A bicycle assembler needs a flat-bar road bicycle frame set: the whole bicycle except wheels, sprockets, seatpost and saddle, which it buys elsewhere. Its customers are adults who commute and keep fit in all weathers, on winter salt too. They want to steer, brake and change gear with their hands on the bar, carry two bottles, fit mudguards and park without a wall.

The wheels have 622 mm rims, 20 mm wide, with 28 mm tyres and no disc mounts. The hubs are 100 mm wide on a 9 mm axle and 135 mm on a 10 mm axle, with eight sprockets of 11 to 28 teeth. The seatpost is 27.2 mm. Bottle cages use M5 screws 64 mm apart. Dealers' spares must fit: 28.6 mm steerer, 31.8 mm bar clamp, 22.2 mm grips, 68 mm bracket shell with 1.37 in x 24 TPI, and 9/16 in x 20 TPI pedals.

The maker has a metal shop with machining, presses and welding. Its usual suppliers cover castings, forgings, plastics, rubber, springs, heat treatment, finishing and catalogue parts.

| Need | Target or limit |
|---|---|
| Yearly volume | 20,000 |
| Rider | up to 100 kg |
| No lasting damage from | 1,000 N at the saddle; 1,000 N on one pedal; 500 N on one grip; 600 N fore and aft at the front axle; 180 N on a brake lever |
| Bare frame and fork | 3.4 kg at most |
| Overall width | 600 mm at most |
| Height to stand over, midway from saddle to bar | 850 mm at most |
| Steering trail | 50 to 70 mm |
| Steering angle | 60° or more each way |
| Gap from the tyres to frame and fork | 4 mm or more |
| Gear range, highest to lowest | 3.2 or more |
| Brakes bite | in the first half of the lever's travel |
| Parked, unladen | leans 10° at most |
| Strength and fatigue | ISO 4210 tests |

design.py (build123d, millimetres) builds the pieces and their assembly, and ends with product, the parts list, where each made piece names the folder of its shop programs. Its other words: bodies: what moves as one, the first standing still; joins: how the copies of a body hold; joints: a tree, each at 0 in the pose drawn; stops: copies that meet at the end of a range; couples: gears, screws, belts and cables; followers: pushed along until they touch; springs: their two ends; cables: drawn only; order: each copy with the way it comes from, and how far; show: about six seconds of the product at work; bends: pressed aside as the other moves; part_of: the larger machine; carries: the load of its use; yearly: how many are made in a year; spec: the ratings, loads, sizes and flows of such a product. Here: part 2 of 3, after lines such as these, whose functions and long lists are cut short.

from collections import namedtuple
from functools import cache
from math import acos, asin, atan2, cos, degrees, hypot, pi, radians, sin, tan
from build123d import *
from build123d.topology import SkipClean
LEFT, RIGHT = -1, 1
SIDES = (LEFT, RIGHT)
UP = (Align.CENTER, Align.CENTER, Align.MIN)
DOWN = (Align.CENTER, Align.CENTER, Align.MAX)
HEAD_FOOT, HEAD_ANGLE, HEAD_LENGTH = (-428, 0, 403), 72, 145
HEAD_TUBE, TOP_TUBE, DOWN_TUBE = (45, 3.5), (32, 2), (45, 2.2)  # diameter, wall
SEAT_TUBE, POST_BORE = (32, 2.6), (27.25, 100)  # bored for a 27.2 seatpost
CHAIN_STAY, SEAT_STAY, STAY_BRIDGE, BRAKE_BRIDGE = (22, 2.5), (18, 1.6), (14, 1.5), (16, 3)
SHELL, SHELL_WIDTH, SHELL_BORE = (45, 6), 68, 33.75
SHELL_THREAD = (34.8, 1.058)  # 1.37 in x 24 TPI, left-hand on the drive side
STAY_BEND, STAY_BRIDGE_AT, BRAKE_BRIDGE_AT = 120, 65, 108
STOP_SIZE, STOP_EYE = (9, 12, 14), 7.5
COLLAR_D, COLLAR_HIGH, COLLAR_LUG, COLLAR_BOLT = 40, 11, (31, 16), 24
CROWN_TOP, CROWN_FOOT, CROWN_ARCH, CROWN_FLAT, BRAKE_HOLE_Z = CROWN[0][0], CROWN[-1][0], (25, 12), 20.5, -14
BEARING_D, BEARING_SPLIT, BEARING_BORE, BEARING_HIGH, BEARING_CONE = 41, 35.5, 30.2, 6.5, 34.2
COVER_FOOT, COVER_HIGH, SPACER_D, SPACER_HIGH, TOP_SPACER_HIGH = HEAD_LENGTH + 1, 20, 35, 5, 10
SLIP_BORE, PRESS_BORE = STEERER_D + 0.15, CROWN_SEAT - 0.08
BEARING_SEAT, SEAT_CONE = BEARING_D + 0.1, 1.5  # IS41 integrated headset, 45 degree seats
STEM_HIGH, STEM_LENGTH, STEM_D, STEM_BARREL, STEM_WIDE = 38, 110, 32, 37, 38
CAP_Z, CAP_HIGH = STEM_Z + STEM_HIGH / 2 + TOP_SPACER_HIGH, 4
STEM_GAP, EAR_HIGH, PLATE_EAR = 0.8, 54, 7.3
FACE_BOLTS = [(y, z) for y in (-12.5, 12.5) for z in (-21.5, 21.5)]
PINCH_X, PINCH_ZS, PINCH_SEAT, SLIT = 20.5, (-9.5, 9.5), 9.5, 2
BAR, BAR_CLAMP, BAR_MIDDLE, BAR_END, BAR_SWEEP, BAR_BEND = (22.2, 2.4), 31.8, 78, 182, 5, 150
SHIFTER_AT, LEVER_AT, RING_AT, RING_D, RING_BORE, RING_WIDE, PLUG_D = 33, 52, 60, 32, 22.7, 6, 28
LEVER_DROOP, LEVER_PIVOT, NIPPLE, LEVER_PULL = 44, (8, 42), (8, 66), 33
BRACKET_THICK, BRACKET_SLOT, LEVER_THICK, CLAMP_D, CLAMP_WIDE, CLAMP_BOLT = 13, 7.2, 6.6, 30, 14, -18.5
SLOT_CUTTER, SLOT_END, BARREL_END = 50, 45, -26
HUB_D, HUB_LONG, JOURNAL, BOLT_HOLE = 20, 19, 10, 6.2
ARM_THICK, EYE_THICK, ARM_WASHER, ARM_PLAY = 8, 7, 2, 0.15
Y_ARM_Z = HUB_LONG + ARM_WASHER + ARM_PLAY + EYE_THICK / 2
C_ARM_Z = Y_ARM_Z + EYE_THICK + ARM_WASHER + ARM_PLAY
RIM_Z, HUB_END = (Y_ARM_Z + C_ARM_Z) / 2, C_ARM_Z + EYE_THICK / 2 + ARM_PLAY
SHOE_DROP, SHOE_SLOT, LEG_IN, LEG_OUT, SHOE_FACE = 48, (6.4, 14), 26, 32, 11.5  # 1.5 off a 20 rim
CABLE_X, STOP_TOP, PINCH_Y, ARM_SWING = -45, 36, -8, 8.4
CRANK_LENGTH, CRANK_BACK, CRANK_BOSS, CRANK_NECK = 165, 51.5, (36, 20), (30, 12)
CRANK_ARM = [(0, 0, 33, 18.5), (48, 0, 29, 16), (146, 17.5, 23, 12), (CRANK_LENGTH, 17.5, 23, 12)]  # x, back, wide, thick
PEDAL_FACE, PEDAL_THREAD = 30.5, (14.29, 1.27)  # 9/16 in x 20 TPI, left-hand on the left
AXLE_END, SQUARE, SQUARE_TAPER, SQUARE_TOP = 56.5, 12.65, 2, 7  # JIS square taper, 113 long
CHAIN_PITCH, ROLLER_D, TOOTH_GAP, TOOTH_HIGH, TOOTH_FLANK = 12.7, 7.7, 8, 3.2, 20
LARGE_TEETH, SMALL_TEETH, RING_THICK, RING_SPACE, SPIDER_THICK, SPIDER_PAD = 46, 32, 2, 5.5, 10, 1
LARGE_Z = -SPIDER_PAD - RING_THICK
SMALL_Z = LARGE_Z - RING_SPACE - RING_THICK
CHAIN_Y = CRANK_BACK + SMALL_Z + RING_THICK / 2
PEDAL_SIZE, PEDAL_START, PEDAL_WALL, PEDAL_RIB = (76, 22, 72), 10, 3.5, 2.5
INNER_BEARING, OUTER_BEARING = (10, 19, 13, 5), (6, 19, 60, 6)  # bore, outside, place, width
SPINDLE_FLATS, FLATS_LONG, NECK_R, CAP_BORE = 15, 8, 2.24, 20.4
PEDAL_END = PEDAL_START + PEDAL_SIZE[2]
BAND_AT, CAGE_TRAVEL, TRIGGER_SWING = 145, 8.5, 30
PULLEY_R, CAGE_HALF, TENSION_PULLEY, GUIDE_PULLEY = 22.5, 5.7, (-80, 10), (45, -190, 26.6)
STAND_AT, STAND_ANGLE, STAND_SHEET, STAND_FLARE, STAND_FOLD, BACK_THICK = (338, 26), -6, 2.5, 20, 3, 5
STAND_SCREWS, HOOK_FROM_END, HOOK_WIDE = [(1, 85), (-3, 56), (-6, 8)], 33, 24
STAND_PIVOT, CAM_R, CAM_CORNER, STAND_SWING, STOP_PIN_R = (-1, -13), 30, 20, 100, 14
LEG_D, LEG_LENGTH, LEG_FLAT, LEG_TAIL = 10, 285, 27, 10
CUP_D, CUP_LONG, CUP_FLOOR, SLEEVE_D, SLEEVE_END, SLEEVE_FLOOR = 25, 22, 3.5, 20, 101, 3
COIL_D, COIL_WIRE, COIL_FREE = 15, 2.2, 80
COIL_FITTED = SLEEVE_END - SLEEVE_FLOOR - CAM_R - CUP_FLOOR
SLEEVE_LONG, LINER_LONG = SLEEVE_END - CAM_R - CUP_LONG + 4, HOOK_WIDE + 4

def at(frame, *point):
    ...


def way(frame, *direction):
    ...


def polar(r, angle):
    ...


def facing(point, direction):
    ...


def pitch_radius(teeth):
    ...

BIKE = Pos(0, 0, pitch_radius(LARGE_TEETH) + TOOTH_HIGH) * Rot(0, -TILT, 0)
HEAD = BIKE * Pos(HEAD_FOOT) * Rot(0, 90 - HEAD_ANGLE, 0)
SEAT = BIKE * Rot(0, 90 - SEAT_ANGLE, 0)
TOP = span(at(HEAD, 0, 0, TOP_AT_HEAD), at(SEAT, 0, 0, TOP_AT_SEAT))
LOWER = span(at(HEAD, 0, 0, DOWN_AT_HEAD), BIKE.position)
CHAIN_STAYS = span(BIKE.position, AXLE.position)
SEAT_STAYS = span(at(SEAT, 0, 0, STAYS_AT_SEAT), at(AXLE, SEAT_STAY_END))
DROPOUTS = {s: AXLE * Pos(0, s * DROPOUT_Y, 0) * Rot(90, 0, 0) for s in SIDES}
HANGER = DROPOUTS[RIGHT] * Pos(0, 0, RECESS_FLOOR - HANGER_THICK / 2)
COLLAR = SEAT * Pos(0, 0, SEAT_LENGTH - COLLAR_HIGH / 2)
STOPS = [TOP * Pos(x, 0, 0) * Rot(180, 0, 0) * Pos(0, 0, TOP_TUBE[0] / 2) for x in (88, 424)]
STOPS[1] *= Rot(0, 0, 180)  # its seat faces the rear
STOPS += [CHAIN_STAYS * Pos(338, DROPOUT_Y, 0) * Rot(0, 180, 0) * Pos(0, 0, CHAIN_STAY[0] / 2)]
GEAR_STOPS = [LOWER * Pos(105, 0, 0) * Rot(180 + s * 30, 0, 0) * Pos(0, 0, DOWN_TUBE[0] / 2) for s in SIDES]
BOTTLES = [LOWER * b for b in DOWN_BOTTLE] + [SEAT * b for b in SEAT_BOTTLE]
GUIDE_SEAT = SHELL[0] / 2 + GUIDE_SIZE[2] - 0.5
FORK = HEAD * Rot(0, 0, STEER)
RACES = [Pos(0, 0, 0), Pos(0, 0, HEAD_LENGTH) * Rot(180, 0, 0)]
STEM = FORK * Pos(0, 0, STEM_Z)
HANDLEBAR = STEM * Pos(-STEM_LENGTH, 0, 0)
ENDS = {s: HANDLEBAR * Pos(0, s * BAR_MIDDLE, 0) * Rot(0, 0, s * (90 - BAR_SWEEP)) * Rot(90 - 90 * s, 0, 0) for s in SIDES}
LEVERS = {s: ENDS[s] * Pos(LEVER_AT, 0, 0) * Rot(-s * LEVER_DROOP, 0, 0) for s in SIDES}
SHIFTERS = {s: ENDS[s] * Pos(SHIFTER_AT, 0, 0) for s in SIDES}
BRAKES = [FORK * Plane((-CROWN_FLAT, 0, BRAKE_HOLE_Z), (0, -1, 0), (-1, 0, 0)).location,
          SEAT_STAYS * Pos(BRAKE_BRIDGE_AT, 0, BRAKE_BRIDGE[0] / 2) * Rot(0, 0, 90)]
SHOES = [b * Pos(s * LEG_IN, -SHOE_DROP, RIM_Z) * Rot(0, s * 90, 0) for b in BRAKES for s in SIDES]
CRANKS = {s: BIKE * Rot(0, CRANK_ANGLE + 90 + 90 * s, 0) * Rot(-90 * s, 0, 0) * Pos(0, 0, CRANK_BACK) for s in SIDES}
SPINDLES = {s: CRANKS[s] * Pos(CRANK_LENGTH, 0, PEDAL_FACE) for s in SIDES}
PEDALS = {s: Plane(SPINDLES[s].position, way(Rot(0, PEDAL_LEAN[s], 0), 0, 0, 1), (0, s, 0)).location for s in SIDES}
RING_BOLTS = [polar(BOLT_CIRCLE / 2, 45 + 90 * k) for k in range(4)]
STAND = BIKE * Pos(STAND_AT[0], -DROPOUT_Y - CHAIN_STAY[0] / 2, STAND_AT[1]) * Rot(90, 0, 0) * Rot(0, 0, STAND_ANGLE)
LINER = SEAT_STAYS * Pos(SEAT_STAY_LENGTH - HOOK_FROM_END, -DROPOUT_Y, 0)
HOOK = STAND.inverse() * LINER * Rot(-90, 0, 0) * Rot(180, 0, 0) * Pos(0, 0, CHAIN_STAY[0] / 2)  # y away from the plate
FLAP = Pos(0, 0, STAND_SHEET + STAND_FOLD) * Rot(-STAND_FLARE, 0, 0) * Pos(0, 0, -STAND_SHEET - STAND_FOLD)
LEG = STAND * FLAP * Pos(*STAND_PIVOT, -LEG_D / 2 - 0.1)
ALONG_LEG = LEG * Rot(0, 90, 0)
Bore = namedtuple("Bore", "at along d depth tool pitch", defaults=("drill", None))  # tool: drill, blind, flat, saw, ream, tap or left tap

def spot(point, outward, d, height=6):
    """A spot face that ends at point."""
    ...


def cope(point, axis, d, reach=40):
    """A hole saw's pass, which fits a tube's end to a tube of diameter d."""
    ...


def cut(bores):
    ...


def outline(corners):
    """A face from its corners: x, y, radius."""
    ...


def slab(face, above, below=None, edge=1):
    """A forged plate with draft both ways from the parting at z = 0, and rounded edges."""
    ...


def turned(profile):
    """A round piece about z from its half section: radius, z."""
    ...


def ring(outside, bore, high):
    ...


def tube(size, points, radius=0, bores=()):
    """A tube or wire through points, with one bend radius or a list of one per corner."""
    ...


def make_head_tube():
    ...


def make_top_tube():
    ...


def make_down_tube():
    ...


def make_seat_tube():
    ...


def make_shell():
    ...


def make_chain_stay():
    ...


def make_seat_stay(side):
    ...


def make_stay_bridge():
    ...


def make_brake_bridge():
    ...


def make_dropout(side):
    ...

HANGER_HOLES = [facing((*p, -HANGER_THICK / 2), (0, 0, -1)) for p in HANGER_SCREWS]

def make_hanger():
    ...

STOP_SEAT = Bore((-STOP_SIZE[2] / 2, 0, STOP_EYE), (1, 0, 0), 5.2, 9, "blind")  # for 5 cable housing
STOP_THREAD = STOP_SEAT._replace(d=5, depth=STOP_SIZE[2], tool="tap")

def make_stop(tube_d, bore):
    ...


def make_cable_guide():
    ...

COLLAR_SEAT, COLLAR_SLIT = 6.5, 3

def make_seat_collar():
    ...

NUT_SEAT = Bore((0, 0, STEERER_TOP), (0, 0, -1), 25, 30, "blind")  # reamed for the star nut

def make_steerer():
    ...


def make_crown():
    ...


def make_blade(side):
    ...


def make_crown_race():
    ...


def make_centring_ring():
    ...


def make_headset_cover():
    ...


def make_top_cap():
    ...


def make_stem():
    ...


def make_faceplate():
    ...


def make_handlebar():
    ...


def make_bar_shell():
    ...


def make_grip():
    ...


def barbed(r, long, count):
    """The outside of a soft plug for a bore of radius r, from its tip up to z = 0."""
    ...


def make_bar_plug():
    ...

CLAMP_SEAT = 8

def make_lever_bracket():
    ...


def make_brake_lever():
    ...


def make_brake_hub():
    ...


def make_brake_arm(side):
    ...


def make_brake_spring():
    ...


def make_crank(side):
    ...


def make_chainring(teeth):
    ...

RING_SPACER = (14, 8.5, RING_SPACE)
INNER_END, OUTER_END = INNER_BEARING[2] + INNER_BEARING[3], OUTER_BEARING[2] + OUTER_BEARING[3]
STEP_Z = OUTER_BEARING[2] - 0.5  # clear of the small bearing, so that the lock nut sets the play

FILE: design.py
NECK_Z, INNER_SEAT, OUTER_SEAT = OUTER_END - 1.6, INNER_BEARING[1] - 0.04, OUTER_BEARING[1] - 0.04

SPINDLE = [(0, -12), (PEDAL_THREAD[0] / 2, -12), (PEDAL_THREAD[0] / 2, 0), (9, 0), (9, FLATS_LONG), (6, FLATS_LONG), (6, INNER_BEARING[2]),
           (INNER_BEARING[0] / 2, INNER_BEARING[2]), (INNER_BEARING[0] / 2, INNER_END + 2), (4, STEP_Z),
           (OUTER_BEARING[0] / 2, STEP_Z), (OUTER_BEARING[0] / 2, NECK_Z),
           (NECK_R, NECK_Z), (NECK_R, NECK_Z + 0.8), (2.5, NECK_Z + 1), (2.5, OUTER_END + 8), (0, OUTER_END + 8)]
PEDAL_BORES = [[(0, PEDAL_START), (INNER_SEAT / 2, PEDAL_START), (INNER_SEAT / 2, INNER_END), (8, INNER_END), (5.3, OUTER_BEARING[2]), (0, OUTER_BEARING[2])],
               [(0, OUTER_BEARING[2]), (OUTER_SEAT / 2, OUTER_BEARING[2]), (OUTER_SEAT / 2, OUTER_END), (10, OUTER_END + 0.5), (CAP_BORE / 2, PEDAL_END), (0, PEDAL_END)]]


def make_pedal_spindle():
    with BuildPart() as part:
        add(turned(SPINDLE))
        with BuildSketch():
            Circle(10)
            RegularPolygon(SPINDLE_FLATS / 2, 6, major_radius=False, mode=Mode.SUBTRACT)
        extrude(amount=FLATS_LONG, mode=Mode.SUBTRACT)
    return part.part


def make_pedal_body():
    long, thick, wide = PEDAL_SIZE
    with BuildPart() as part:
        with BuildSketch(Plane.XZ):
            with Locations((0, PEDAL_START + wide / 2)):
                RectangleRounded(long, wide, 9)
        extrude(amount=thick / 2, both=True, taper=1)
        with BuildSketch(Plane.XZ):
            with Locations((0, PEDAL_START + wide / 2)):
                RectangleRounded(long - 2 * PEDAL_WALL, wide - 2 * PEDAL_WALL, 5.5)
                Rectangle(long, PEDAL_RIB, mode=Mode.SUBTRACT)
        extrude(amount=thick / 2, both=True, taper=-1, mode=Mode.SUBTRACT)
        add(turned([(0, PEDAL_START), (12.5, PEDAL_START), (12.5, INNER_END + 1), (11, INNER_END + 4), (8.5, OUTER_BEARING[2] - 6),
                    (12.3, OUTER_BEARING[2] - 2), (12.5, PEDAL_END), (0, PEDAL_END)]))
        for profile in PEDAL_BORES:
            add(turned(profile), mode=Mode.SUBTRACT)
        with Locations(*[Pos(x * (long - PEDAL_WALL) / 2, s * (thick / 2 - 0.1), PEDAL_START + wide * k / 5) * Rot(-90 * s, 0, 0)
                         for x in SIDES for s in SIDES for k in range(1, 5)]):
            Cone(1.4, 0.9, 1.6, align=UP)
    return part.part


def make_pedal_cap():
    return turned([(0, 0), (8, 0), (8.2, -6), *barbed(CAP_BORE / 2, 6, 2), (11.5, 0), (11.5, 1.5), (0, 1.5)])


# ---------------------------------------------------------------- kickstand
HOOK_EDGE = [tuple(at(HOOK, s * HOOK_WIDE / 2, 0, 0))[:2] for s in (RIGHT, LEFT)]
STAND_REAR = STAND_PIVOT[0] + CAM_R
STAND_PLATE = [(-28, 0, 0), (STAND_REAR, 0, 0), (STAND_REAR - 4, 70, 30), (*tuple(at(HOOK, HOOK_WIDE / 2, -12, 0))[:2], 10), (*HOOK_EDGE[0], 0), (*HOOK_EDGE[1], 0),
               (-12, 90, 30), (-22, 48, 15), (-36, 34, 6), (-36, 12, 6), (-28, 6, 3)]
CAM_FOOT = Vector(STAND_PIVOT) + polar(CAM_R, -STAND_SWING)
STAND_FLAP = [(-28, 0, 0), (*tuple(CAM_FOOT + polar(17, -STAND_SWING - 90))[:2], 4),
              (STAND_REAR, STAND_PIVOT[1] - CAM_R * tan(radians(STAND_SWING / 2)), CAM_CORNER), (STAND_REAR, 0, 0)]


def stand_plate():
    with BuildSketch() as face:
        add(outline(STAND_PLATE))
        with Locations(*STAND_SCREWS):
            Circle(2.75, mode=Mode.SUBTRACT)
    return face.sketch


def stand_flap():
    with BuildSketch() as face:
        add(outline(STAND_FLAP))
        with Locations(STAND_PIVOT):
            Circle(3.1, mode=Mode.SUBTRACT)
        play = degrees(0.2 / STOP_PIN_R)  # the slot's ends stop the leg's pin
        SlotArc(Edge.make_circle(STOP_PIN_R, Plane(Vector(STAND_PIVOT)), play - STAND_SWING, -play), 5.4, mode=Mode.SUBTRACT)
    return face.sketch


def make_stand_bracket():
    wrap = CHAIN_STAY[0] / 2
    with BuildPart() as part:
        extrude(stand_plate(), STAND_SHEET)
        revolve(part.faces().sort_by(Axis.Y)[0], Axis((0, 0, STAND_SHEET + STAND_FOLD), (-1, 0, 0)), STAND_FLARE)
        extrude(FLAP * stand_flap(), STAND_SHEET)
        revolve(part.faces().sort_by_distance(at(HOOK, 0, 0, STAND_SHEET / 2))[0], Axis(at(HOOK, 0, 0, -wrap), way(HOOK, -1, 0, 0)), 90)
    return part.part


STAND_SPACER = (10, 5.5, CHAIN_STAY[0] - 0.3)  # the screws spring the plates onto the stays, as far as these
BACK_BORES = [Bore((*p, BACK_THICK), (0, 0, -1), 5, BACK_THICK, "tap") for p in STAND_SCREWS]
BACK_PLATE = [(-22, -1, 6), (4, -1, 6), (12, 70, 30), (*tuple(at(HOOK, HOOK_WIDE / 2, 6, 0))[:2], 4), (*tuple(at(HOOK, -HOOK_WIDE / 2, 6, 0))[:2], 4), (-11, 92, 20)]


def make_stand_back_plate():
    with BuildPart() as part:
        extrude(outline(BACK_PLATE), BACK_THICK)
        cut(BACK_BORES)
    return part.part


def liner_section():
    with BuildSketch() as face:
        Circle(CHAIN_STAY[0] / 2)
        Circle(SEAT_STAY[0] / 2 - 0.25, mode=Mode.SUBTRACT)
        Rectangle(CHAIN_STAY[0], 2, align=(Align.MIN, Align.CENTER), mode=Mode.SUBTRACT)
    return face.sketch


def make_stand_liner():
    with BuildPart() as part:
        extrude(liner_section(), LINER_LONG / 2, both=True)
    return part.part


FLAT_THICK, PIN_AT = 0.4 * LEG_D, SLEEVE_END + 1.5
LEG_BORES = [Bore((0, 0, 5), (0, 0, -1), 6.1, 6), Bore((STOP_PIN_R, 0, 5), (0, 0, -1), 4.97, 6, "ream"),
             Bore((PIN_AT, 0, 5), (0, 0, -1), 2.97, LEG_D, "ream")]


def make_stand_leg():
    flat_end = LEG_FLAT - LEG_TAIL
    with BuildPart() as part:
        for x in (-LEG_TAIL, flat_end):
            with BuildSketch(Plane.YZ.offset(x)), Locations((0, (LEG_D - FLAT_THICK) / 2)):
                RectangleRounded(1.96 * LEG_D, FLAT_THICK, 0.2)
        for x in (flat_end + 1.2 * LEG_D, LEG_LENGTH):
            with BuildSketch(Plane.YZ.offset(x)):
                RectangleRounded(LEG_D, LEG_D, LEG_D / 2 - 0.01)
        loft(ruled=True)
        cut(LEG_BORES)
    return part.part


def make_stand_cup():
    bore, room = LEG_D / 2 + 0.15, SLEEVE_D / 2 + 0.2
    return turned([(bore, 0), (CUP_D / 2 - 0.3, 0), (CUP_D / 2, CUP_LONG), (room + 0.25, CUP_LONG), (room, CUP_FLOOR), (bore, CUP_FLOOR)])


def make_stand_sleeve():
    bore, long = LEG_D / 2 - 0.04, SLEEVE_LONG
    return turned([(bore, 0), (bore, -SLEEVE_FLOOR), (7.6, -SLEEVE_FLOOR), (8.5, -long), (SLEEVE_D / 2, -long), (SLEEVE_D / 2 - 0.95, -0.5), (SLEEVE_D / 2 - 1.4, 0)])


def make_stand_foot():
    return turned([(0, 0), (LEG_D / 2 - 0.25, 0), (LEG_D / 2 - 0.25, -22), (7.5, -22), (9, -4), (12, 0), (12, 2), (11.5, 5), (0, 5)])


# ---------------------------------------------------------------- bought parts
SOCKET_HEADS = {5: (8.5, 5, 4), 6: (10, 6, 5)}  # head diameter, height, key
BUTTON_HEADS = {5: (9.5, 2.75, 3), 6: (10.5, 3.3, 4), 8: (14, 4.4, 5)}
SUNK_HEADS = {3: (6.72, 2), 6: (13.44, 4)}


def screw(d, length, head, top, key):
    with BuildPart() as part:
        add(turned([(0, -length), (d / 2 - 0.5, -length), (d / 2, 0.5 - length), *head, (0, top)]))
        with BuildSketch(Plane.XY.offset(top)):
            RegularPolygon(key / 2, 6, major_radius=False)
        extrude(amount=-0.55 * key, mode=Mode.SUBTRACT)
    return part.part


def make_socket_screw(d, length):
    across, high, key = SOCKET_HEADS[d]
    return screw(d, length, [(d / 2, 0), (across / 2, 0), (across / 2, high - 0.5), (across / 2 - 0.5, high)], high, key)


def make_button_screw(d, length):
    across, high, key = BUTTON_HEADS[d]
    return screw(d, length, [(d / 2, 0), (across / 2, 0), (across / 2, 0.15 * high), (0.38 * across, 0.65 * high), (0.62 * key, high)], high, key)


def make_sunk_screw(d, length):
    across, key = SUNK_HEADS[d]
    return screw(d, length, [(d / 2, (d - across) / 2), (across / 2, 0)], 0, key)


def make_nut(d, flats, high, crown, dome=False):
    with BuildPart() as part:
        with BuildSketch():
            RegularPolygon(flats / 2, 6, major_radius=False)
        extrude(amount=high)
        Cylinder(flats / 2 - 0.3, crown, align=UP)
        fillet(part.edges().sort_by(Axis.Z)[-1], 4.5 if dome else 0.7)
        Cylinder(d / 2, 8 if dome else crown, align=UP, mode=Mode.SUBTRACT)
    return part.part


def make_pin(d, length):
    tip = d / 10
    return turned([(0, 0), (d / 2 - tip, 0), (d / 2, tip), (d / 2, length - tip), (d / 2 - tip, length), (0, length)])


RIVET_GRIP = STAND_SHEET + FLAT_THICK + 0.2


def make_rivet():  # it is set against a shim, which leaves the leg 0.2 of play
    head = [(3, 0), (5.25, 0), (4.4, 1.9), (2.5, 3.1), (0, 3.6)]
    return turned([*head, *[(r, -RIVET_GRIP - z) for r, z in head[::-1]]])

def ball_track(r):
    return [(r, 0), (r, 2), (r + 1, BEARING_HIGH / 2), (r, BEARING_HIGH - 2), (r, BEARING_HIGH)]


def make_headset_inner_ring():
    cone, bore = BEARING_CONE / 2, BEARING_BORE / 2
    return turned([(cone, 0), *ball_track(BEARING_SPLIT / 2), (bore, BEARING_HIGH), (bore, cone - bore)])


def make_headset_outer_ring():
    return turned([*ball_track(BEARING_SPLIT / 2 + 0.03), (BEARING_D / 2 - SEAT_CONE, BEARING_HIGH),
                   (BEARING_D / 2, BEARING_HIGH - SEAT_CONE), (BEARING_D / 2, 0)])


def make_star_nut():  # its leaves are drawn as they sit; free, they are wider and bite into the steerer
    r = NUT_SEAT.d / 2 + 0.03
    return turned([(3, 0), (5, 0), (r, 3), (r, 2), (5, -1), (5, -9), (r, -6), (r, -7), (5, -10), (5, -12), (3, -12)])


def make_rivet_nut():  # without the bulge that setting raises behind the wall
    return turned([(2.5, 1), (5, 1), (5, 0), (3.5, 0), (3.5, -10), (2.5, -10)])


def make_adjuster():  # in one piece with its lock ring
    with BuildPart() as part:
        add(turned([(1.2, -11), (3, -11), (3, 0), (5.5, 0), (5.5, 2), (4.5, 2.5), (5.5, 3), (5.5, 10), (4, 12), (4, 15), (2.6, 15), (2.6, 7), (1.2, 7)]))
        with PolarLocations(6, 10):
            Cylinder(1, 12, align=UP, mode=Mode.SUBTRACT)
    return part.part


def make_barrel():
    return turned([(0.8, -9), (2.5, -9), (2.5, 0), (4.5, 0), (5, 1), (5, 11), (4, 13), (2.2, 13), (2.2, 6), (0.8, 6)])


def make_brake_shoe():
    with BuildPart() as part:
        with BuildSketch(Plane.XY.offset(SHOE_FACE - LEG_IN)):
            SlotOverall(50, 11)
        extrude(amount=10)
        fillet(part.edges().group_by(Axis.Z)[-1], 3.5)
        Cylinder(6, 5, align=DOWN)
        Cylinder(3, LEG_OUT - LEG_IN + 8.5, align=UP)
    return part.part


THUMB_HUB = (-17, 8)


def make_shifter(side):
    with BuildPart() as part:
        with BuildSketch(Plane.XY.offset(-37)), Locations(THUMB_HUB):
            RectangleRounded(48, 46, 18)
        extrude(amount=21)
        fillet(part.edges().filter_by(Axis.Z, reverse=True), 5)
        add(tube((CLAMP_D, 0), [(-7, 0, 0), (7, 0, 0)]))
        add(tube((11, 0), [(-52, 20, -27), (-20, 20, -27)]))
        for x, y, z, wide, high in ((-26, 17, -6, 12, 30), (-14, 17, -2, 22, 42), (0, 16, 3, 22, 34), (7, 15, 6, 14, 18)):
            with BuildSketch(Plane.YZ.offset(x)), Locations((y, z)):  # the pod of the gear window
                Ellipse(wide / 2, high / 2)
        loft()
        with Locations(Pos(-8, 17, 17.5) * Rot(-12, 0, 0)):
            add(slab(outline([(-10, -5, 4.9), (10, -5, 4.9), (10, 5, 4.9), (-10, 5, 4.9)]), 3))
        cut([Bore((-40, 0, 0), (1, 0, 0), BAR[0], 60)])
        if side == LEFT:
            mirror(about=Plane.XY, mode=Mode.REPLACE)
    return part.part


def make_trigger(side):
    with BuildPart() as part:
        with BuildSketch(Plane.XY.offset(-37)):
            with Locations(THUMB_HUB):
                Circle(12)
            add(outline([(-24, 0, 0), (-8, -32, 5), (8, -32, 2), (-8, 4, 0)]))
        extrude(amount=-4)
        with BuildSketch(Plane.XY.offset(-41)):
            SlotArc(Edge.make_three_point_arc((-10, -28), (5, -32), (22, -31)), 5)
        extrude(amount=18)
        if side == LEFT:
            mirror(about=Plane.XY, mode=Mode.REPLACE)
    return part.part


def make_bracket_cartridge():
    r, w = SHELL_THREAD[0] / 2, SHELL_WIDTH / 2
    return turned([(8.5, w + 2), (19.5, w + 2), (19.5, w), (r, w), (r, w - 16), (15.5, w - 16), (15.5, 16 - w), (14.5, 16 - w), (14.5, -w), (8.5, -w)])


def make_bracket_cup():
    r, w = SHELL_THREAD[0] / 2, SHELL_WIDTH / 2
    return turned([(14.5, 16 - w), (r, 16 - w), (r, -w - 1.5), (14.5, -w - 1.5)])


def make_bracket_spindle():
    with BuildPart() as part:
        with BuildSketch(Plane.XY.offset(AXLE_END)):
            Rectangle(SQUARE, SQUARE)
        extrude(amount=-19, taper=-SQUARE_TAPER)
        Cylinder(8.5, AXLE_END - 19, align=UP)
        Cylinder(8.5, AXLE_END, align=UP, mode=Mode.INTERSECT)
        cut([Bore((0, 0, AXLE_END), (0, 0, -1), 8, 18)])
        mirror(about=Plane.XY)
    return part.part


def make_crank_bolt():
    return screw(8, 15, [(4, 0), (9, 0), (9, 2), (7.5, 2.5), (7.5, 9)], 9, 8)


CAGE = [(-14, 88, 3), (40, 70, 0), (74, 77, 20), (90, 77, 4), (93, 87, 4), (66, 102, 40), (20, 117, 50), (-14, 116, 5)]
CAGE_IN, CAGE_OUT, CAGE_SHEET, CAGE_TAIL, LINK_Z = CHAIN_Y - 4.5, CHAIN_Y + 6.5, 1.2, (87, 81), 126


BAND_BOLTS = [facing((x, -5, BAND_AT), (0, -1, 0)) for x in (-21.5, 21.5)]


def half_band(side):  # the 31.8 band is drawn as it sits, sprung onto the 32 tube
    with BuildPart(mode=Mode.PRIVATE) as part:
        with BuildSketch(Plane.XY.offset(BAND_AT)):
            Circle(18.5)
            with Locations((0, 1)):
                RectangleRounded(52, 12, 1)
            split(bisect_by=Plane((0, side * 0.7, 0), z_dir=(0, side, 0)))
            Circle(SEAT_TUBE[0] / 2, mode=Mode.SUBTRACT)
        extrude(amount=5, both=True)
        for bolt in BAND_BOLTS:
            cut([Bore(bolt.position, (0, 1, 0), 5 if side == RIGHT else 5.4, 13), spot(bolt.position, (0, -1, 0), 9, 10)])
    return part.part


def make_front_derailleur():
    with BuildPart() as part:
        add(half_band(RIGHT))
        with BuildSketch(Plane.YZ):
            add(outline([(14, LINK_Z - 6, 3), (32, LINK_Z - 6, 3), (34, BAND_AT + 2, 5), (26, BAND_AT + 12, 4), (14, BAND_AT + 6, 2)]))
        extrude(amount=13, both=True)
        with BuildSketch(Plane.YZ.offset(13)):  # the cable arm
            add(outline([(22, BAND_AT - 8, 4), (33, BAND_AT - 6, 4), (31, BAND_AT + 34, 4), (20, BAND_AT + 34, 4)]))
        extrude(amount=7)
        add(tube((9, 0), [(20, 25.5, BAND_AT + 28), (29, 25.5, BAND_AT + 28)]))
        with Locations(*[(x, 25, BAND_AT + 8) for x in (-6, 4)]):  # limit screws
            Cylinder(3, 9, align=UP)
        cut([cope((0, 0, BAND_AT), (0, 0, 1), SEAT_TUBE[0]), Bore((0, 18, LINK_Z), (0, 1, 0), 8.1, 20)])
    return part.part


def make_front_cage():
    with BuildPart() as part:
        for y in (CAGE_IN, CAGE_OUT + CAGE_SHEET):
            with BuildSketch(Plane.XZ.offset(-y)):
                add(outline(CAGE))
                Circle(pitch_radius(LARGE_TEETH) + TOOTH_HIGH + 2, mode=Mode.SUBTRACT)
            extrude(amount=CAGE_SHEET)
        with Locations((0, (CAGE_IN + CAGE_OUT) / 2, 112)):
            Box(22, CAGE_OUT - CAGE_IN + 1, LINK_Z - 106, align=UP)
        add(tube((5, 0), [(CAGE_TAIL[0], y, CAGE_TAIL[1]) for y in (CAGE_IN, CAGE_OUT)]))
        add(tube((8, 0), [(0, 18, LINK_Z), (0, CHAIN_Y, LINK_Z)]))
    return part.part


LOOSE = Pos(GUIDE_PULLEY) * Rot(90, 0, 0)
PULLEYS = [LOOSE * Pos(TENSION_PULLEY), LOOSE]
PULLEY_SPAN = Vector(TENSION_PULLEY)


def make_rear_cage():
    with BuildPart() as part:
        for z in (-CAGE_HALF, CAGE_HALF - 1.5):
            with BuildSketch(Plane.XY.offset(z)):
                SlotCenterPoint(PULLEY_SPAN / 2, (0, 0), 15)
                Circle(17)
            extrude(amount=1.5)
        with Locations((0, 0), PULLEY_SPAN):
            Cylinder(3, 2 * CAGE_HALF)
        with BuildSketch(Plane.XY.offset(CAGE_HALF)):
            add(outline([(-34, -14, 6), (16, -14, 4), (16, 6, 4), (-30, 6, 8)]))  # the links
        extrude(amount=20)
        with BuildSketch(Plane.XY.offset(CAGE_HALF)):
            add(outline([(12, -4, 0), (46, 0, 10), (72, 14, 7), (64, 28, 7), (12, 6, 0)]))  # the cable arm
            with Locations(Pos(56, 14) * Rot(0, 0, 25)):
                SlotOverall(20, 6, mode=Mode.SUBTRACT)
        extrude(amount=3)
    return part.part


def make_rear_derailleur():
    with BuildPart() as part:
        for corners, z, deep in (([(8, -14, 5), (54, -8, 5), (48, 22, 7), (18, 16, 12)], CAGE_HALF + 3, 20),  # knuckle
                                 ([(22, -10, 6), (68, -GUIDE_PULLEY[2] - 3.6, 7), (68, -2, 8), (22, 8, 6)], 22, 16)):  # fixed body
            with BuildPart():
                with BuildSketch(Plane.XY.offset(z)):
                    add(outline(corners))
                block = extrude(amount=deep)
                fillet(block.edges().group_by(Axis.Z)[-1], 4)
        add(tube((8, 0), [(-36, -6, 30), (24, -2, 30)]))  # cable adjuster
        with Locations((58, -13, 10)):  # the M10 x 1 mounting bolt
            Cylinder(5, 16, align=UP)
        add(make_rear_cage(), mode=Mode.SUBTRACT)
    return part.part


def make_pulley():
    with BuildPart() as part:
        Cylinder(PULLEY_R - ROLLER_D / 2 - 0.1, 2)
        Cylinder(8, 2 * CAGE_HALF - 3.2)
        Hole(3.05)
    return part.part


CHAIN_SEATS = range(-5, 8)  # the tooth gaps that the chain lies in, from the right crank
CHAIN_OUT = [(-12, 39, 26), (8, 28, 12), (12, 6, 5), (-14, -19, 4), (-56, -33, 4), (-100, -45, 4), (-147, -64, 4),
             (-180, -90, 4), (-188, -122, 4), (-179, -154, 4), (-150, -175, 5), (-85, -186, 6), (-30, GUIDE_PULLEY[1], 6.5), (10, GUIDE_PULLEY[1], 5)]
CHAIN_BACK = [(5, -168, 55), (50, -122, 28), (92, -84, 7), (114, -58, 4.7), (112, -25, 4.7), (107, -3, 14), (106, 3, 45), (107, 3, 100),
              (109, 6, 132), (110, 20, 158), (107, 38, 176)]


def chain_pins():
    small = CRANKS[RIGHT] * Pos(0, 0, SMALL_Z + RING_THICK / 2)
    seats = [at(small, polar(pitch_radius(SMALL_TEETH), -360 * k / SMALL_TEETH)) for k in range(CHAIN_SEATS[0], CHAIN_SEATS[-1] + 2)]
    cross = degrees(atan2(-PULLEY_SPAN.Y, -PULLEY_SPAN.X) + asin(2 * PULLEY_R / PULLEY_SPAN.length))
    tension, guide = [[at(p, polar(PULLEY_R, a)) for a in angles] for p, angles in zip(PULLEYS, ((cross - 90, 180, 95), (-90, 0, cross + 90)))]
    tail = at(SEAT, CAGE_TAIL[0] + 1, CHAIN_Y, CAGE_TAIL[1] + 7.5)
    with BuildLine() as slack:
        Spline(seats[-2], *CHAIN_OUT, guide[0], tangents=[seats[-1] - seats[-2], (1, 0, 0)], tangent_scalars=(1 / CHAIN_PITCH, 1))
        ThreePointArc(*guide)
        Line(guide[-1], tension[0])
        ThreePointArc(*tension)
        Spline(tension[-1], *CHAIN_BACK, tail, tangents=[way(LOOSE, polar(1, 5)), seats[0] - tail])
        Line(tail, seats[0])
    path = Wire(slack.edges())
    count = 2 * round((path.length / CHAIN_PITCH + len(CHAIN_SEATS) - 1) / 2) - len(CHAIN_SEATS) + 1
    return seats[:-1] + [path @ (k / count) for k in range(1, count)]


def make_chain():  # with faceted plates and rollers
    links, end = [], [(CHAIN_PITCH / 2, 0) + polar(4.1, a) for a in (-100, -35, 35, 100)]
    for inside, pin, proud in ((1.25, ROLLER_D, 0), (2.45, 3.6, 1.25)):
        with BuildPart() as link:
            with BuildSketch(Plane.XY.offset(inside)):
                Polygon(*end, (0, 2.8), *[-p for p in end], (0, -2.8), align=None)
            extrude(amount=1)
            with BuildSketch(), GridLocations(CHAIN_PITCH, 0, 2, 1):
                RegularPolygon(pin / 2, 6)
            extrude(amount=inside + proud)
            mirror(about=Plane.XY)
        links.append(link.part)
    pins, places = chain_pins(), []
    for a, b in zip(pins, pins[1:] + pins[:1]):
        middle, run = (a + b) / 2, (b - a).normalized()
        near = 160 - (middle - LOOSE.position + (30, 0, 0)).length * 1.1
        upright = min(max((middle.Z - 6) / 36, near / 75, 0), 1)
        pin = Vector(0, upright, (1 - upright))
        places.append(Plane(middle, run, pin - run * pin.dot(run)).location)
    first, *rest = [place * links[k % 2].solid() for k, place in enumerate(places)]
    with SkipClean():
        return first.fuse(*rest)


if __name__ == "__main__":
    chain_stay, cable_stop, spacer, grip = make_chain_stay(), make_stop(TOP_TUBE[0], STOP_SEAT), ring(SPACER_D, SLIP_BORE, SPACER_HIGH), make_grip()
    bracket, lever, hub, spring = make_lever_bracket(), make_brake_lever(), make_brake_hub(), make_brake_spring()
    y_arm, c_arm, shoe, adjuster = make_brake_arm(LEFT), make_brake_arm(RIGHT), make_brake_shoe(), make_adjuster()
    spindle, pedal, pulley = make_pedal_spindle(), make_pedal_body(), make_pulley()
    m5_washer, m6_washer, m5_nut, m6_nut = ring(10, 5.3, 1), ring(12, 6.4, 1.6), make_nut(5, 8, 4.7, 6.2), make_nut(6, 10, 5.2, 7)
    m5x20, nylon_washer, brake_backs = make_socket_screw(5, 20), ring(20, 10.5, ARM_WASHER), (2 * CROWN_FLAT, BRAKE_BRIDGE[0])
    assembly = Compound(children=[
        BIKE * make_shell(),  # Bracket shell-1
        HEAD * make_head_tube(),  # Head tube-1
        TOP * make_top_tube(),  # Top tube-1
        LOWER * make_down_tube(),  # Down tube-1
        SEAT * make_seat_tube(),  # Seat tube-1
        *[CHAIN_STAYS * Rot(90 - 90 * s, 0, 0) * chain_stay for s in SIDES],  # Chain stay
        SEAT_STAYS * make_seat_stay(LEFT),  # Left seat stay-1
        SEAT_STAYS * make_seat_stay(RIGHT),  # Right seat stay-1
        CHAIN_STAYS * Pos(STAY_BRIDGE_AT, 0, 0) * make_stay_bridge(),  # Stay bridge-1
        SEAT_STAYS * Pos(BRAKE_BRIDGE_AT, 0, 0) * make_brake_bridge(),  # Brake bridge-1
        DROPOUTS[LEFT] * make_dropout(LEFT),  # Left dropout-1
        DROPOUTS[RIGHT] * make_dropout(RIGHT),  # Right dropout-1
        *[place * cable_stop for place in STOPS],  # Cable stop
        *[place * make_stop(DOWN_TUBE[0], STOP_THREAD) for place in GEAR_STOPS],  # Adjuster stop
        *[place * facing((-STOP_SIZE[2] / 2, 0, STOP_EYE), (-1, 0, 0)) * make_barrel() for place in GEAR_STOPS],  # Gear adjuster
        HANGER * make_hanger(),  # Hanger-1
        *[HANGER * place * make_sunk_screw(3, 8) for place in HANGER_HOLES],  # Hanger screw
        *[place * make_rivet_nut() for place in BOTTLES],  # Rivet nut
        *[place * Pos(0, 0, 1) * make_button_screw(5, 10) for place in BOTTLES],  # Bottle screw
        BIKE * make_cable_guide(),  # Cable guide-1
        BIKE * facing((0, 0, -GUIDE_SEAT), (0, 0, -1)) * make_button_screw(5, 8),  # Guide screw-1
        COLLAR * make_seat_collar(),  # Seat collar-1
        COLLAR * facing((COLLAR_BOLT, -COLLAR_SEAT, 0), (0, -1, 0)) * make_socket_screw(5, 16),  # Collar bolt-1
        FORK * make_steerer(),  # Steerer-1
        FORK * make_crown(),  # Crown-1
        FORK * make_blade(LEFT),  # Left blade-1
        FORK * make_blade(RIGHT),  # Right blade-1
        FORK * make_crown_race(),  # Crown race-1
        *[HEAD * place * make_headset_outer_ring() for place in RACES],  # Headset outer ring
        *[FORK * place * make_headset_inner_ring() for place in RACES],  # Headset inner ring
        FORK * Pos(0, 0, HEAD_LENGTH) * make_centring_ring(),  # Centring ring-1
        FORK * Pos(0, 0, COVER_FOOT) * make_headset_cover(),  # Headset cover-1
        *[FORK * Pos(0, 0, COVER_FOOT + COVER_HIGH + k * SPACER_HIGH) * spacer for k in (0, 1)],  # Spacer
        STEM * Pos(0, 0, STEM_HIGH / 2) * ring(SPACER_D, SLIP_BORE, TOP_SPACER_HIGH),  # Top spacer-1
        FORK * Pos(0, 0, CAP_Z - 13) * make_star_nut(),  # Star nut-1
        FORK * Pos(0, 0, CAP_Z) * make_top_cap(),  # Top cap-1
        FORK * Pos(0, 0, CAP_Z + CAP_HIGH) * make_sunk_screw(6, 30),  # Cap bolt-1
        STEM * make_stem(),  # Stem-1
        *[STEM * facing((PINCH_X, -PINCH_SEAT, z), (0, -1, 0)) * m5x20 for z in PINCH_ZS],  # Stem bolt
        HANDLEBAR * make_faceplate(),  # Faceplate-1
        *[HANDLEBAR * facing((-PLATE_EAR, y, z), (-1, 0, 0)) * m5x20 for y, z in FACE_BOLTS],  # Faceplate bolt
        HANDLEBAR * make_handlebar(),  # Handlebar-1
        *[HANDLEBAR * Rot(0, turn, 0) * make_bar_shell() for turn in (0, 180)],  # Bar shell
        *[ENDS[s] * facing((RING_AT, 0, 0), (1, 0, 0)) * ring(RING_D, RING_BORE, RING_WIDE) for s in SIDES],  # Grip ring
        *[ENDS[s] * Pos(RING_AT + RING_WIDE, 0, 0) * grip for s in SIDES],  # Grip
        *[ENDS[s] * facing((BAR_END, 0, 0), (1, 0, 0)) * make_bar_plug() for s in SIDES],  # Bar plug
        *[LEVERS[s] * bracket for s in SIDES],  # Lever bracket
        *[LEVERS[s] * lever for s in SIDES],  # Brake lever
        *[LEVERS[s] * Pos(0, CLAMP_BOLT, CLAMP_SEAT) * make_socket_screw(5, 16) for s in SIDES],  # Clamp bolt
        *[LEVERS[s] * facing((*LEVER_PIVOT, s * BRACKET_THICK / 2), (0, 0, s)) * make_button_screw(5, 20) for s in SIDES],  # Lever pivot
        *[LEVERS[s] * facing((*LEVER_PIVOT, -s * BRACKET_THICK / 2), (0, 0, -s)) * m5_nut for s in SIDES],  # Pivot nut
        *[LEVERS[s] * facing((BARREL_END, NIPPLE[1], 0), (-1, 0, 0)) * adjuster for s in SIDES],  # Lever adjuster

        SHIFTERS[LEFT] * make_shifter(LEFT),  # Left shifter-1
        SHIFTERS[LEFT] * make_trigger(LEFT),  # Left trigger-1
        SHIFTERS[RIGHT] * make_shifter(RIGHT),  # Right shifter-1
        SHIFTERS[RIGHT] * make_trigger(RIGHT),  # Right trigger-1
        *[b * hub for b in BRAKES],  # Brake hub
        *[b * spring for b in BRAKES],  # Brake spring
        *[b * Pos(0, 0, Y_ARM_Z) * y_arm for b in BRAKES],  # Y arm
        *[b * Pos(0, 0, C_ARM_Z) * c_arm for b in BRAKES],  # C arm
        *[b * Pos(0, 0, HUB_LONG) * nylon_washer for b in BRAKES],  # Hub washer
        *[b * Pos(0, 0, RIM_Z - ARM_WASHER / 2) * nylon_washer for b in BRAKES],  # Thrust washer
        *[b * Pos(0, 0, HUB_END) * ring(18, 6.4, 1.6) for b in BRAKES],  # Centre washer
        BRAKES[0] * Pos(0, 0, HUB_END + 1.6) * make_socket_screw(6, 90),  # Front centre bolt-1
        BRAKES[1] * Pos(0, 0, HUB_END + 1.6) * make_socket_screw(6, 65),  # Rear centre bolt-1
        *[b * facing((0, 0, -back), (0, 0, -1)) * m6_nut for b, back in zip(BRAKES, brake_backs)],  # Centre nut
        *[b * facing((CABLE_X, STOP_TOP, Y_ARM_Z), (0, 1, 0)) * adjuster for b in BRAKES],  # Brake adjuster
        *[b * facing((CABLE_X, PINCH_Y, C_ARM_Z), (-1, 0, 0)) * m5_washer for b in BRAKES],  # Pinch washer
        *[b * facing((CABLE_X - 1, PINCH_Y, C_ARM_Z), (-1, 0, 0)) * make_socket_screw(5, 10) for b in BRAKES],  # Pinch bolt
        *[place * shoe for place in SHOES],  # Brake shoe
        *[place * Pos(0, 0, LEG_OUT - LEG_IN) * m6_washer for place in SHOES],  # Shoe washer
        *[place * Pos(0, 0, LEG_OUT - LEG_IN + 1.6) * make_nut(6, 10, 4.8, 12, True) for place in SHOES],  # Shoe nut
        BIKE * Rot(-90, 0, 0) * make_bracket_cartridge(),  # Bracket cartridge-1
        BIKE * Rot(-90, 0, 0) * make_bracket_cup(),  # Bracket cup-1
        CRANKS[RIGHT] * Pos(0, 0, -CRANK_BACK) * make_bracket_spindle(),  # Bracket spindle-1
        CRANKS[LEFT] * make_crank(LEFT),  # Left crank-1
        CRANKS[RIGHT] * make_crank(RIGHT),  # Right crank-1
        *[CRANKS[s] * Pos(0, 0, SQUARE_TOP) * make_crank_bolt() for s in SIDES],  # Crank bolt
        CRANKS[RIGHT] * Pos(0, 0, LARGE_Z) * make_chainring(LARGE_TEETH),  # Large ring-1
        CRANKS[RIGHT] * Pos(0, 0, SMALL_Z) * make_chainring(SMALL_TEETH),  # Small ring-1
        *[CRANKS[RIGHT] * Pos(p + (0, 0, SMALL_Z + RING_THICK)) * ring(*RING_SPACER) for p in RING_BOLTS],  # Ring spacer
        *[CRANKS[RIGHT] * facing(p + (0, 0, SMALL_Z), (0, 0, -1)) * make_button_screw(8, 20) for p in RING_BOLTS],  # Ring bolt
        SPINDLES[LEFT] * spindle,  # Left pedal spindle-1
        SPINDLES[RIGHT] * spindle,  # Right pedal spindle-1
        *[PEDALS[s] * pedal for s in SIDES],  # Pedal body
        *[SPINDLES[s] * Pos(0, 0, INNER_BEARING[2]) * ring(12.9, INNER_BEARING[0], INNER_BEARING[3]) for s in SIDES],  # Large inner ring
        *[PEDALS[s] * Pos(0, 0, INNER_BEARING[2]) * ring(INNER_BEARING[1], 13.1, INNER_BEARING[3]) for s in SIDES],  # Large outer ring
        *[SPINDLES[s] * Pos(0, 0, OUTER_BEARING[2]) * ring(9.8, OUTER_BEARING[0], OUTER_BEARING[3]) for s in SIDES],  # Small inner ring
        *[PEDALS[s] * Pos(0, 0, OUTER_BEARING[2]) * ring(OUTER_BEARING[1], 10, OUTER_BEARING[3]) for s in SIDES],  # Small outer ring
        *[SPINDLES[s] * Pos(0, 0, OUTER_END) * m5_nut for s in SIDES],  # Pedal nut
        *[PEDALS[s] * Pos(0, 0, PEDAL_END) * make_pedal_cap() for s in SIDES],  # Pedal cap
        SEAT * make_front_derailleur(),  # Front derailleur-1
        SEAT * half_band(LEFT),  # Derailleur band-1
        *[SEAT * bolt * make_socket_screw(5, 12) for bolt in BAND_BOLTS],  # Band bolt
        SEAT * make_front_cage(),  # Front cage-1
        LOOSE * make_rear_derailleur(),  # Rear derailleur-1
        LOOSE * make_rear_cage(),  # Rear cage-1
        *[place * pulley for place in PULLEYS],  # Pulley
        Pos(0, 0, 0) * make_chain(),  # Chain-1
        STAND * make_stand_bracket(),  # Stand bracket-1
        STAND * Pos(0, 0, -CHAIN_STAY[0] - BACK_THICK) * make_stand_back_plate(),  # Stand back plate-1
        LINER * Rot(0, 90, 0) * make_stand_liner(),  # Stand liner-1
        *[STAND * Pos(*p, STAND_SHEET) * make_button_screw(5, 30) for p in STAND_SCREWS],  # Stand screw
        *[STAND * Pos(*p, -CHAIN_STAY[0]) * ring(*STAND_SPACER) for p in STAND_SCREWS],  # Stand spacer
        LEG * make_stand_leg(),  # Stand leg-1
        LEG * Pos(0, 0, LEG_D / 2 + 0.1 + STAND_SHEET) * make_rivet(),  # Stand rivet-1
        LEG * Pos(STOP_PIN_R, 0, LEG_D / 2 - FLAT_THICK) * make_pin(5, 8),  # Stop pin-1
        ALONG_LEG * Pos(0, 0, CAM_R) * make_stand_cup(),  # Stand cup-1
        ALONG_LEG * Pos(0, 0, CAM_R + CUP_FLOOR) * ring(COIL_D, COIL_D - 2 * COIL_WIRE, COIL_FITTED),  # Stand spring-1
        ALONG_LEG * Pos(0, 0, SLEEVE_END) * make_stand_sleeve(),  # Stand sleeve-1
        LEG * Pos(PIN_AT, 0, -8) * make_pin(3, 16),  # Sleeve pin-1
        ALONG_LEG * Pos(0, 0, LEG_LENGTH) * make_stand_foot(),  # Stand foot-1
    ])


# ---------------------------------------------------------------- the product
ALLOY, DIE_CAST, STAINLESS, SPRING_WIRE = "aluminium 6061-T6", "aluminium A380", "stainless steel 304", "stainless spring steel 301"
STEEL, PLATE, RING_STEEL, SPINDLE_STEEL = "alloy steel 42CrMo4", "mild steel S235", "steel C45", "bolt steel 23MnB4"
NYLON, ACETAL, RUBBER, SOFT = "PA6-GF30", "acetal (POM)", "rubber EPDM", "TPE"
TEAL, BLACK, GREY, PLASTIC = "#10c2d4 paint", "#26282e paint", "#454a58 paint", "#30323a plastic"


def made(material, finish, *names, **more):
    return {name: {"folder": name.lower().replace(" ", "_"), "material": material, "finish": finish, **more} for name in names}


def bought(what, *names, **more):
    return {name: {"bought": what, **more} for name in names}


def thread(male, d, pitch, start, end):
    return {"male": male, "d": d, "pitch": pitch, "from": start, "to": end}


def copies(name, count=2):
    return [f"{name}-{k + 1}" for k in range(count)]


def each(k, *names):
    return [f"{name}-{k}" for name in names]


def put(names, frame, direction, travel, **more):
    return {"put": names if isinstance(names, list) else [names], "from": way(frame, *direction), "travel": travel, **more}


def hinge(name, on, frame, point, axis, **more):
    return {"name": name, "type": "hinge", "on": on, "moves": name, "at": at(frame, *point), "axis": way(frame, *axis), **more}


def cable(d, *points):
    """Housing or bare wire through points: body, frame, place, direction."""
    return {"d": d, "finish": "#2a3440 plastic" if d > 2 else "stainless steel",
            "through": [[body, at(frame, *place), way(frame, *direction)] for body, frame, place, direction in points]}


X, Y, Z, BACK, INWARD, UNDER, O = (1, 0, 0), (0, 1, 0), (0, 0, 1), (-1, 0, 0), (0, -1, 0), (0, 0, -1), (0, 0, 0)
HANDS = [(1, LEFT, "left", "Left"), (2, RIGHT, "right", "Right")]
WHEELS = [(1, BRAKES[0], "front", "fork", "right"), (2, BRAKES[1], "rear", "frame", "left")]  # the right hand works the front brake
FRAME_TUBES = ["Bracket shell", "Head tube", "Top tube", "Down tube", "Seat tube", "Chain stay", "Left seat stay", "Right seat stay",
               "Stay bridge", "Brake bridge", "Left dropout", "Right dropout", "Cable stop", "Adjuster stop"]
STOP_COPIES, STOP_END = copies("Cable stop", 3) + copies("Adjuster stop"), STOP_SIZE[2] / 2
STEERING = [-112, 109]  # at either end the front calliper meets the down tube

# The threads of the left pedal and of the bracket cartridge are left-hand, though listed without a hand
pieces = {
    **made(ALLOY, TEAL, *FRAME_TUBES, "Crown", "Left blade", "Right blade"),
    **made(ALLOY, "aluminium", "Steerer", "Hanger"),
    **made(ALLOY, BLACK, "Seat collar", "Headset cover", "Top spacer", "Grip ring"),
    **made(ALLOY, BLACK, "Left crank", "Right crank", threads=[thread(False, *PEDAL_THREAD, (CRANK_LENGTH, 0, PEDAL_FACE), (CRANK_LENGTH, 0, CRANK_ARM[-1][1]))]),
    **made(ALLOY, GREY, "Stem", "Faceplate", "Handlebar", "Lever bracket", "Brake lever", "Y arm", "C arm"),
    **made(ALLOY, "#d8404c paint", "Spacer"),
    **made(ALLOY, "aluminium", "Ring spacer", "Stand spacer", "Crown race"),
    **made(DIE_CAST, BLACK, "Top cap"), **made(DIE_CAST, GREY, "Bar shell"),
    **made(STEEL, "zinc steel", "Brake hub"),
    **made(RING_STEEL, BLACK, "Large ring", "Small ring"),
    **made(PLATE, "zinc steel", "Stand back plate"),
    **made(SPINDLE_STEEL, "blackened steel", "Left pedal spindle", "Right pedal spindle", threads=[thread(True, *PEDAL_THREAD, O, (0, 0, -12))]),
    **made(STAINLESS, "stainless steel", "Stand bracket", "Stand leg", "Stand spring"),
    **made(SPRING_WIRE, "stainless steel", "Brake spring", flexible=True),
    **made(NYLON, PLASTIC, "Centring ring"),
    **made(NYLON, "#4c5262 plastic", "Pedal body", "Stand cup", "Stand sleeve"),
    **made(ACETAL, PLASTIC, "Cable guide"),
    **made(SOFT, "#4c5262 plastic", "Bar plug", "Pedal cap"),
    **made(RUBBER, "#5c5e68 rubber", "Grip"),
    **made(RUBBER, "black rubber", "Stand liner", "Stand foot"),
    **bought("ISO10642 M3x8", "Hanger screw"), **bought("ISO10642 M6x30", "Cap bolt"),
    **bought("ISO7380 M5x8", "Guide screw"), **bought("ISO7380 M5x10", "Bottle screw"), **bought("ISO7380 M5x20", "Lever pivot"),
    **bought("ISO7380 M5x30", "Stand screw"), **bought("ISO7380 M8x20", "Ring bolt"),
    **bought("ISO4762 M5x10", "Pinch bolt"), **bought("ISO4762 M5x12", "Band bolt"), **bought("ISO4762 M5x16", "Collar bolt", "Clamp bolt"),
    **bought("ISO4762 M5x20", "Stem bolt", "Faceplate bolt"),
    **bought("ISO4762 M6x90", "Front centre bolt"), **bought("ISO4762 M6x65", "Rear centre bolt"),
    **bought("ISO7040 M5", "Pivot nut", "Pedal nut"), **bought("ISO7040 M6", "Centre nut"), **bought("DIN1587 M6", "Shoe nut"),
    **bought("ISO7089 M5", "Pinch washer"), **bought("ISO7089 M6", "Shoe washer"), **bought("NYLON M10", "Hub washer", "Thrust washer"),
    **bought("large washer M6, ISO 7093", "Centre washer", finish="zinc steel"),
    **bought("hardened dowel pin 5 x 8, ISO 8734", "Stop pin", finish="stainless steel", material="stainless steel 420"),
    **bought("ISO2338 3x16", "Sleeve pin"), **bought(f"RIVET 6x{RIVET_GRIP:g}", "Stand rivet"),
    **bought("BEARING 6800", "Large inner ring", "Large outer ring"), **bought("BEARING 626", "Small inner ring", "Small outer ring"),
    **bought("sealed headset bearing 41 x 30.2 x 6.5", "Headset outer ring", "Headset inner ring", finish="steel", material="bearing steel 100Cr6"),
    **bought("star nut 1 1/8 in, M6", "Star nut", finish="zinc steel", threads=[thread(False, 6, 1, O, (0, 0, -12))]),
    **bought("rivet nut M5", "Rivet nut", finish="aluminium", threads=[thread(False, 5, 0.8, (0, 0, 1), (0, 0, -10))]),
    **bought("cable adjuster M6 with lock ring", "Lever adjuster", finish=GREY, threads=[thread(True, 6, 1, O, (0, 0, -11))]),
    **bought("cable adjuster M6 with lock ring", "Brake adjuster", finish="chrome", threads=[thread(True, 6, 1, O, (0, 0, -11))]),
    **bought("cable adjuster M5 with click spring", "Gear adjuster", finish="aluminium", threads=[thread(True, 5, 0.8, O, (0, 0, -9))]),
    **bought("calliper brake shoe 50 mm with M6 post", "Brake shoe", finish="#343c50 plastic", grams=16,
             threads=[thread(True, 6, 1, (0, 0, 3), (0, 0, LEG_OUT - LEG_IN + 8.5))]),
    **bought("trigger shifter, left, 2-speed", "Left shifter", "Left trigger", finish="#4c5262 plastic", material=NYLON),
    **bought("trigger shifter, right, 8-speed", "Right shifter", "Right trigger", finish="#4c5262 plastic", material=NYLON),
    **bought("cartridge bottom bracket 68 x 113, square taper", "Bracket cartridge", finish="steel", grams=110,
             threads=[thread(True, *SHELL_THREAD, (0, 0, SHELL_WIDTH / 2), (0, 0, SHELL_WIDTH / 2 - 16))]),
    **bought("cartridge bottom bracket 68 x 113, square taper", "Bracket spindle", finish="steel", grams=160,
             threads=[thread(False, 8, 1, (0, 0, s * AXLE_END), (0, 0, s * (AXLE_END - 18))) for s in SIDES]),
    **bought("bottom bracket cup 1.37 in x 24 TPI", "Bracket cup", finish="aluminium",
             threads=[thread(True, *SHELL_THREAD, (0, 0, -SHELL_WIDTH / 2), (0, 0, 16 - SHELL_WIDTH / 2))]),
    **bought("crank bolt M8 x 1 x 15", "Crank bolt", finish="zinc steel", threads=[thread(True, 8, 1, O, (0, 0, -15))]),
    **bought("front derailleur, double, 31.8 band", "Front derailleur", finish=GREY, grams=70,
             threads=[thread(False, 5, 0.8, at(b, 0, 0, -5.7), at(b, 0, 0, -12)) for b in BAND_BOLTS]),
    **bought("front derailleur, double, 31.8 band", "Derailleur band", finish=GREY, grams=10),
    **bought("front derailleur, double, 31.8 band", "Front cage", finish="chrome", grams=45),
    **bought("rear derailleur, 8-speed, long cage", "Rear derailleur", finish="#aab0c8 paint", grams=130),
    **bought("rear derailleur, 8-speed, long cage", "Rear cage", finish=GREY, grams=130),
    **bought("rear derailleur, 8-speed, long cage", "Pulley", finish=PLASTIC, grams=6),
    **bought("bicycle chain 1/2 x 3/32 in", "Chain", finish="#55545e paint", material="steel C45", grams=300, flexible=True),
}

bodies = {
    "frame": ["Bracket shell-1"],
    "fork": each(1, "Steerer", "Crown", "Left blade", "Right blade", "Crown race", "Centring ring", "Headset cover", "Top spacer", "Star nut",
                 "Top cap", "Cap bolt", "Stem", "Faceplate", "Handlebar", "Left shifter", "Right shifter", "Brake hub",
                 "Brake spring", "Hub washer", "Thrust washer", "Centre washer", "Front centre bolt", "Centre nut") + copies("Faceplate bolt", 4) +
            [c for name in ("Headset inner ring", "Spacer", "Stem bolt", "Bar shell", "Grip ring", "Grip", "Bar plug", "Lever bracket", "Clamp bolt",
                            "Lever pivot", "Pivot nut", "Lever adjuster") for c in copies(name)],
    "cranks": each(1, "Bracket spindle", "Left crank", "Right crank", "Large ring", "Small ring", "Left pedal spindle", "Right pedal spindle") +
              copies("Ring spacer", 4) + copies("Ring bolt", 4) +
              [c for name in ("Crank bolt", "Large inner ring", "Small inner ring", "Pedal nut") for c in copies(name)],
    "cage": ["Front cage-1"], "tension pulley": ["Pulley-1"], "guide pulley": ["Pulley-2"],
    "stand": each(1, "Stand leg", "Stop pin", "Stand sleeve", "Sleeve pin", "Stand foot", "Stand spring"), "stand cup": ["Stand cup-1"],
}

# Screws in tapped holes and the shoes' nuts also get locking compound, which no join names
joins = [[f"{a}-1", f"{b}-1", "weld"] for a, b in (  # TIG
    ("Seat tube", "Bracket shell"), ("Down tube", "Bracket shell"), ("Down tube", "Seat tube"), ("Down tube", "Head tube"), ("Top tube", "Head tube"), ("Top tube", "Seat tube"),
    ("Left blade", "Crown"), ("Right blade", "Crown"))]
joins += [[stop, on, "weld"] for stop, on in zip(STOP_COPIES, ["Top tube-1"] * 2 + ["Chain stay-2"] + ["Down tube-1"] * 2)]
joins += [[nut, on, "crimp"] for nut, on in zip(copies("Rivet nut", 4), ["Down tube-1"] * 2 + ["Seat tube-1"] * 2)]
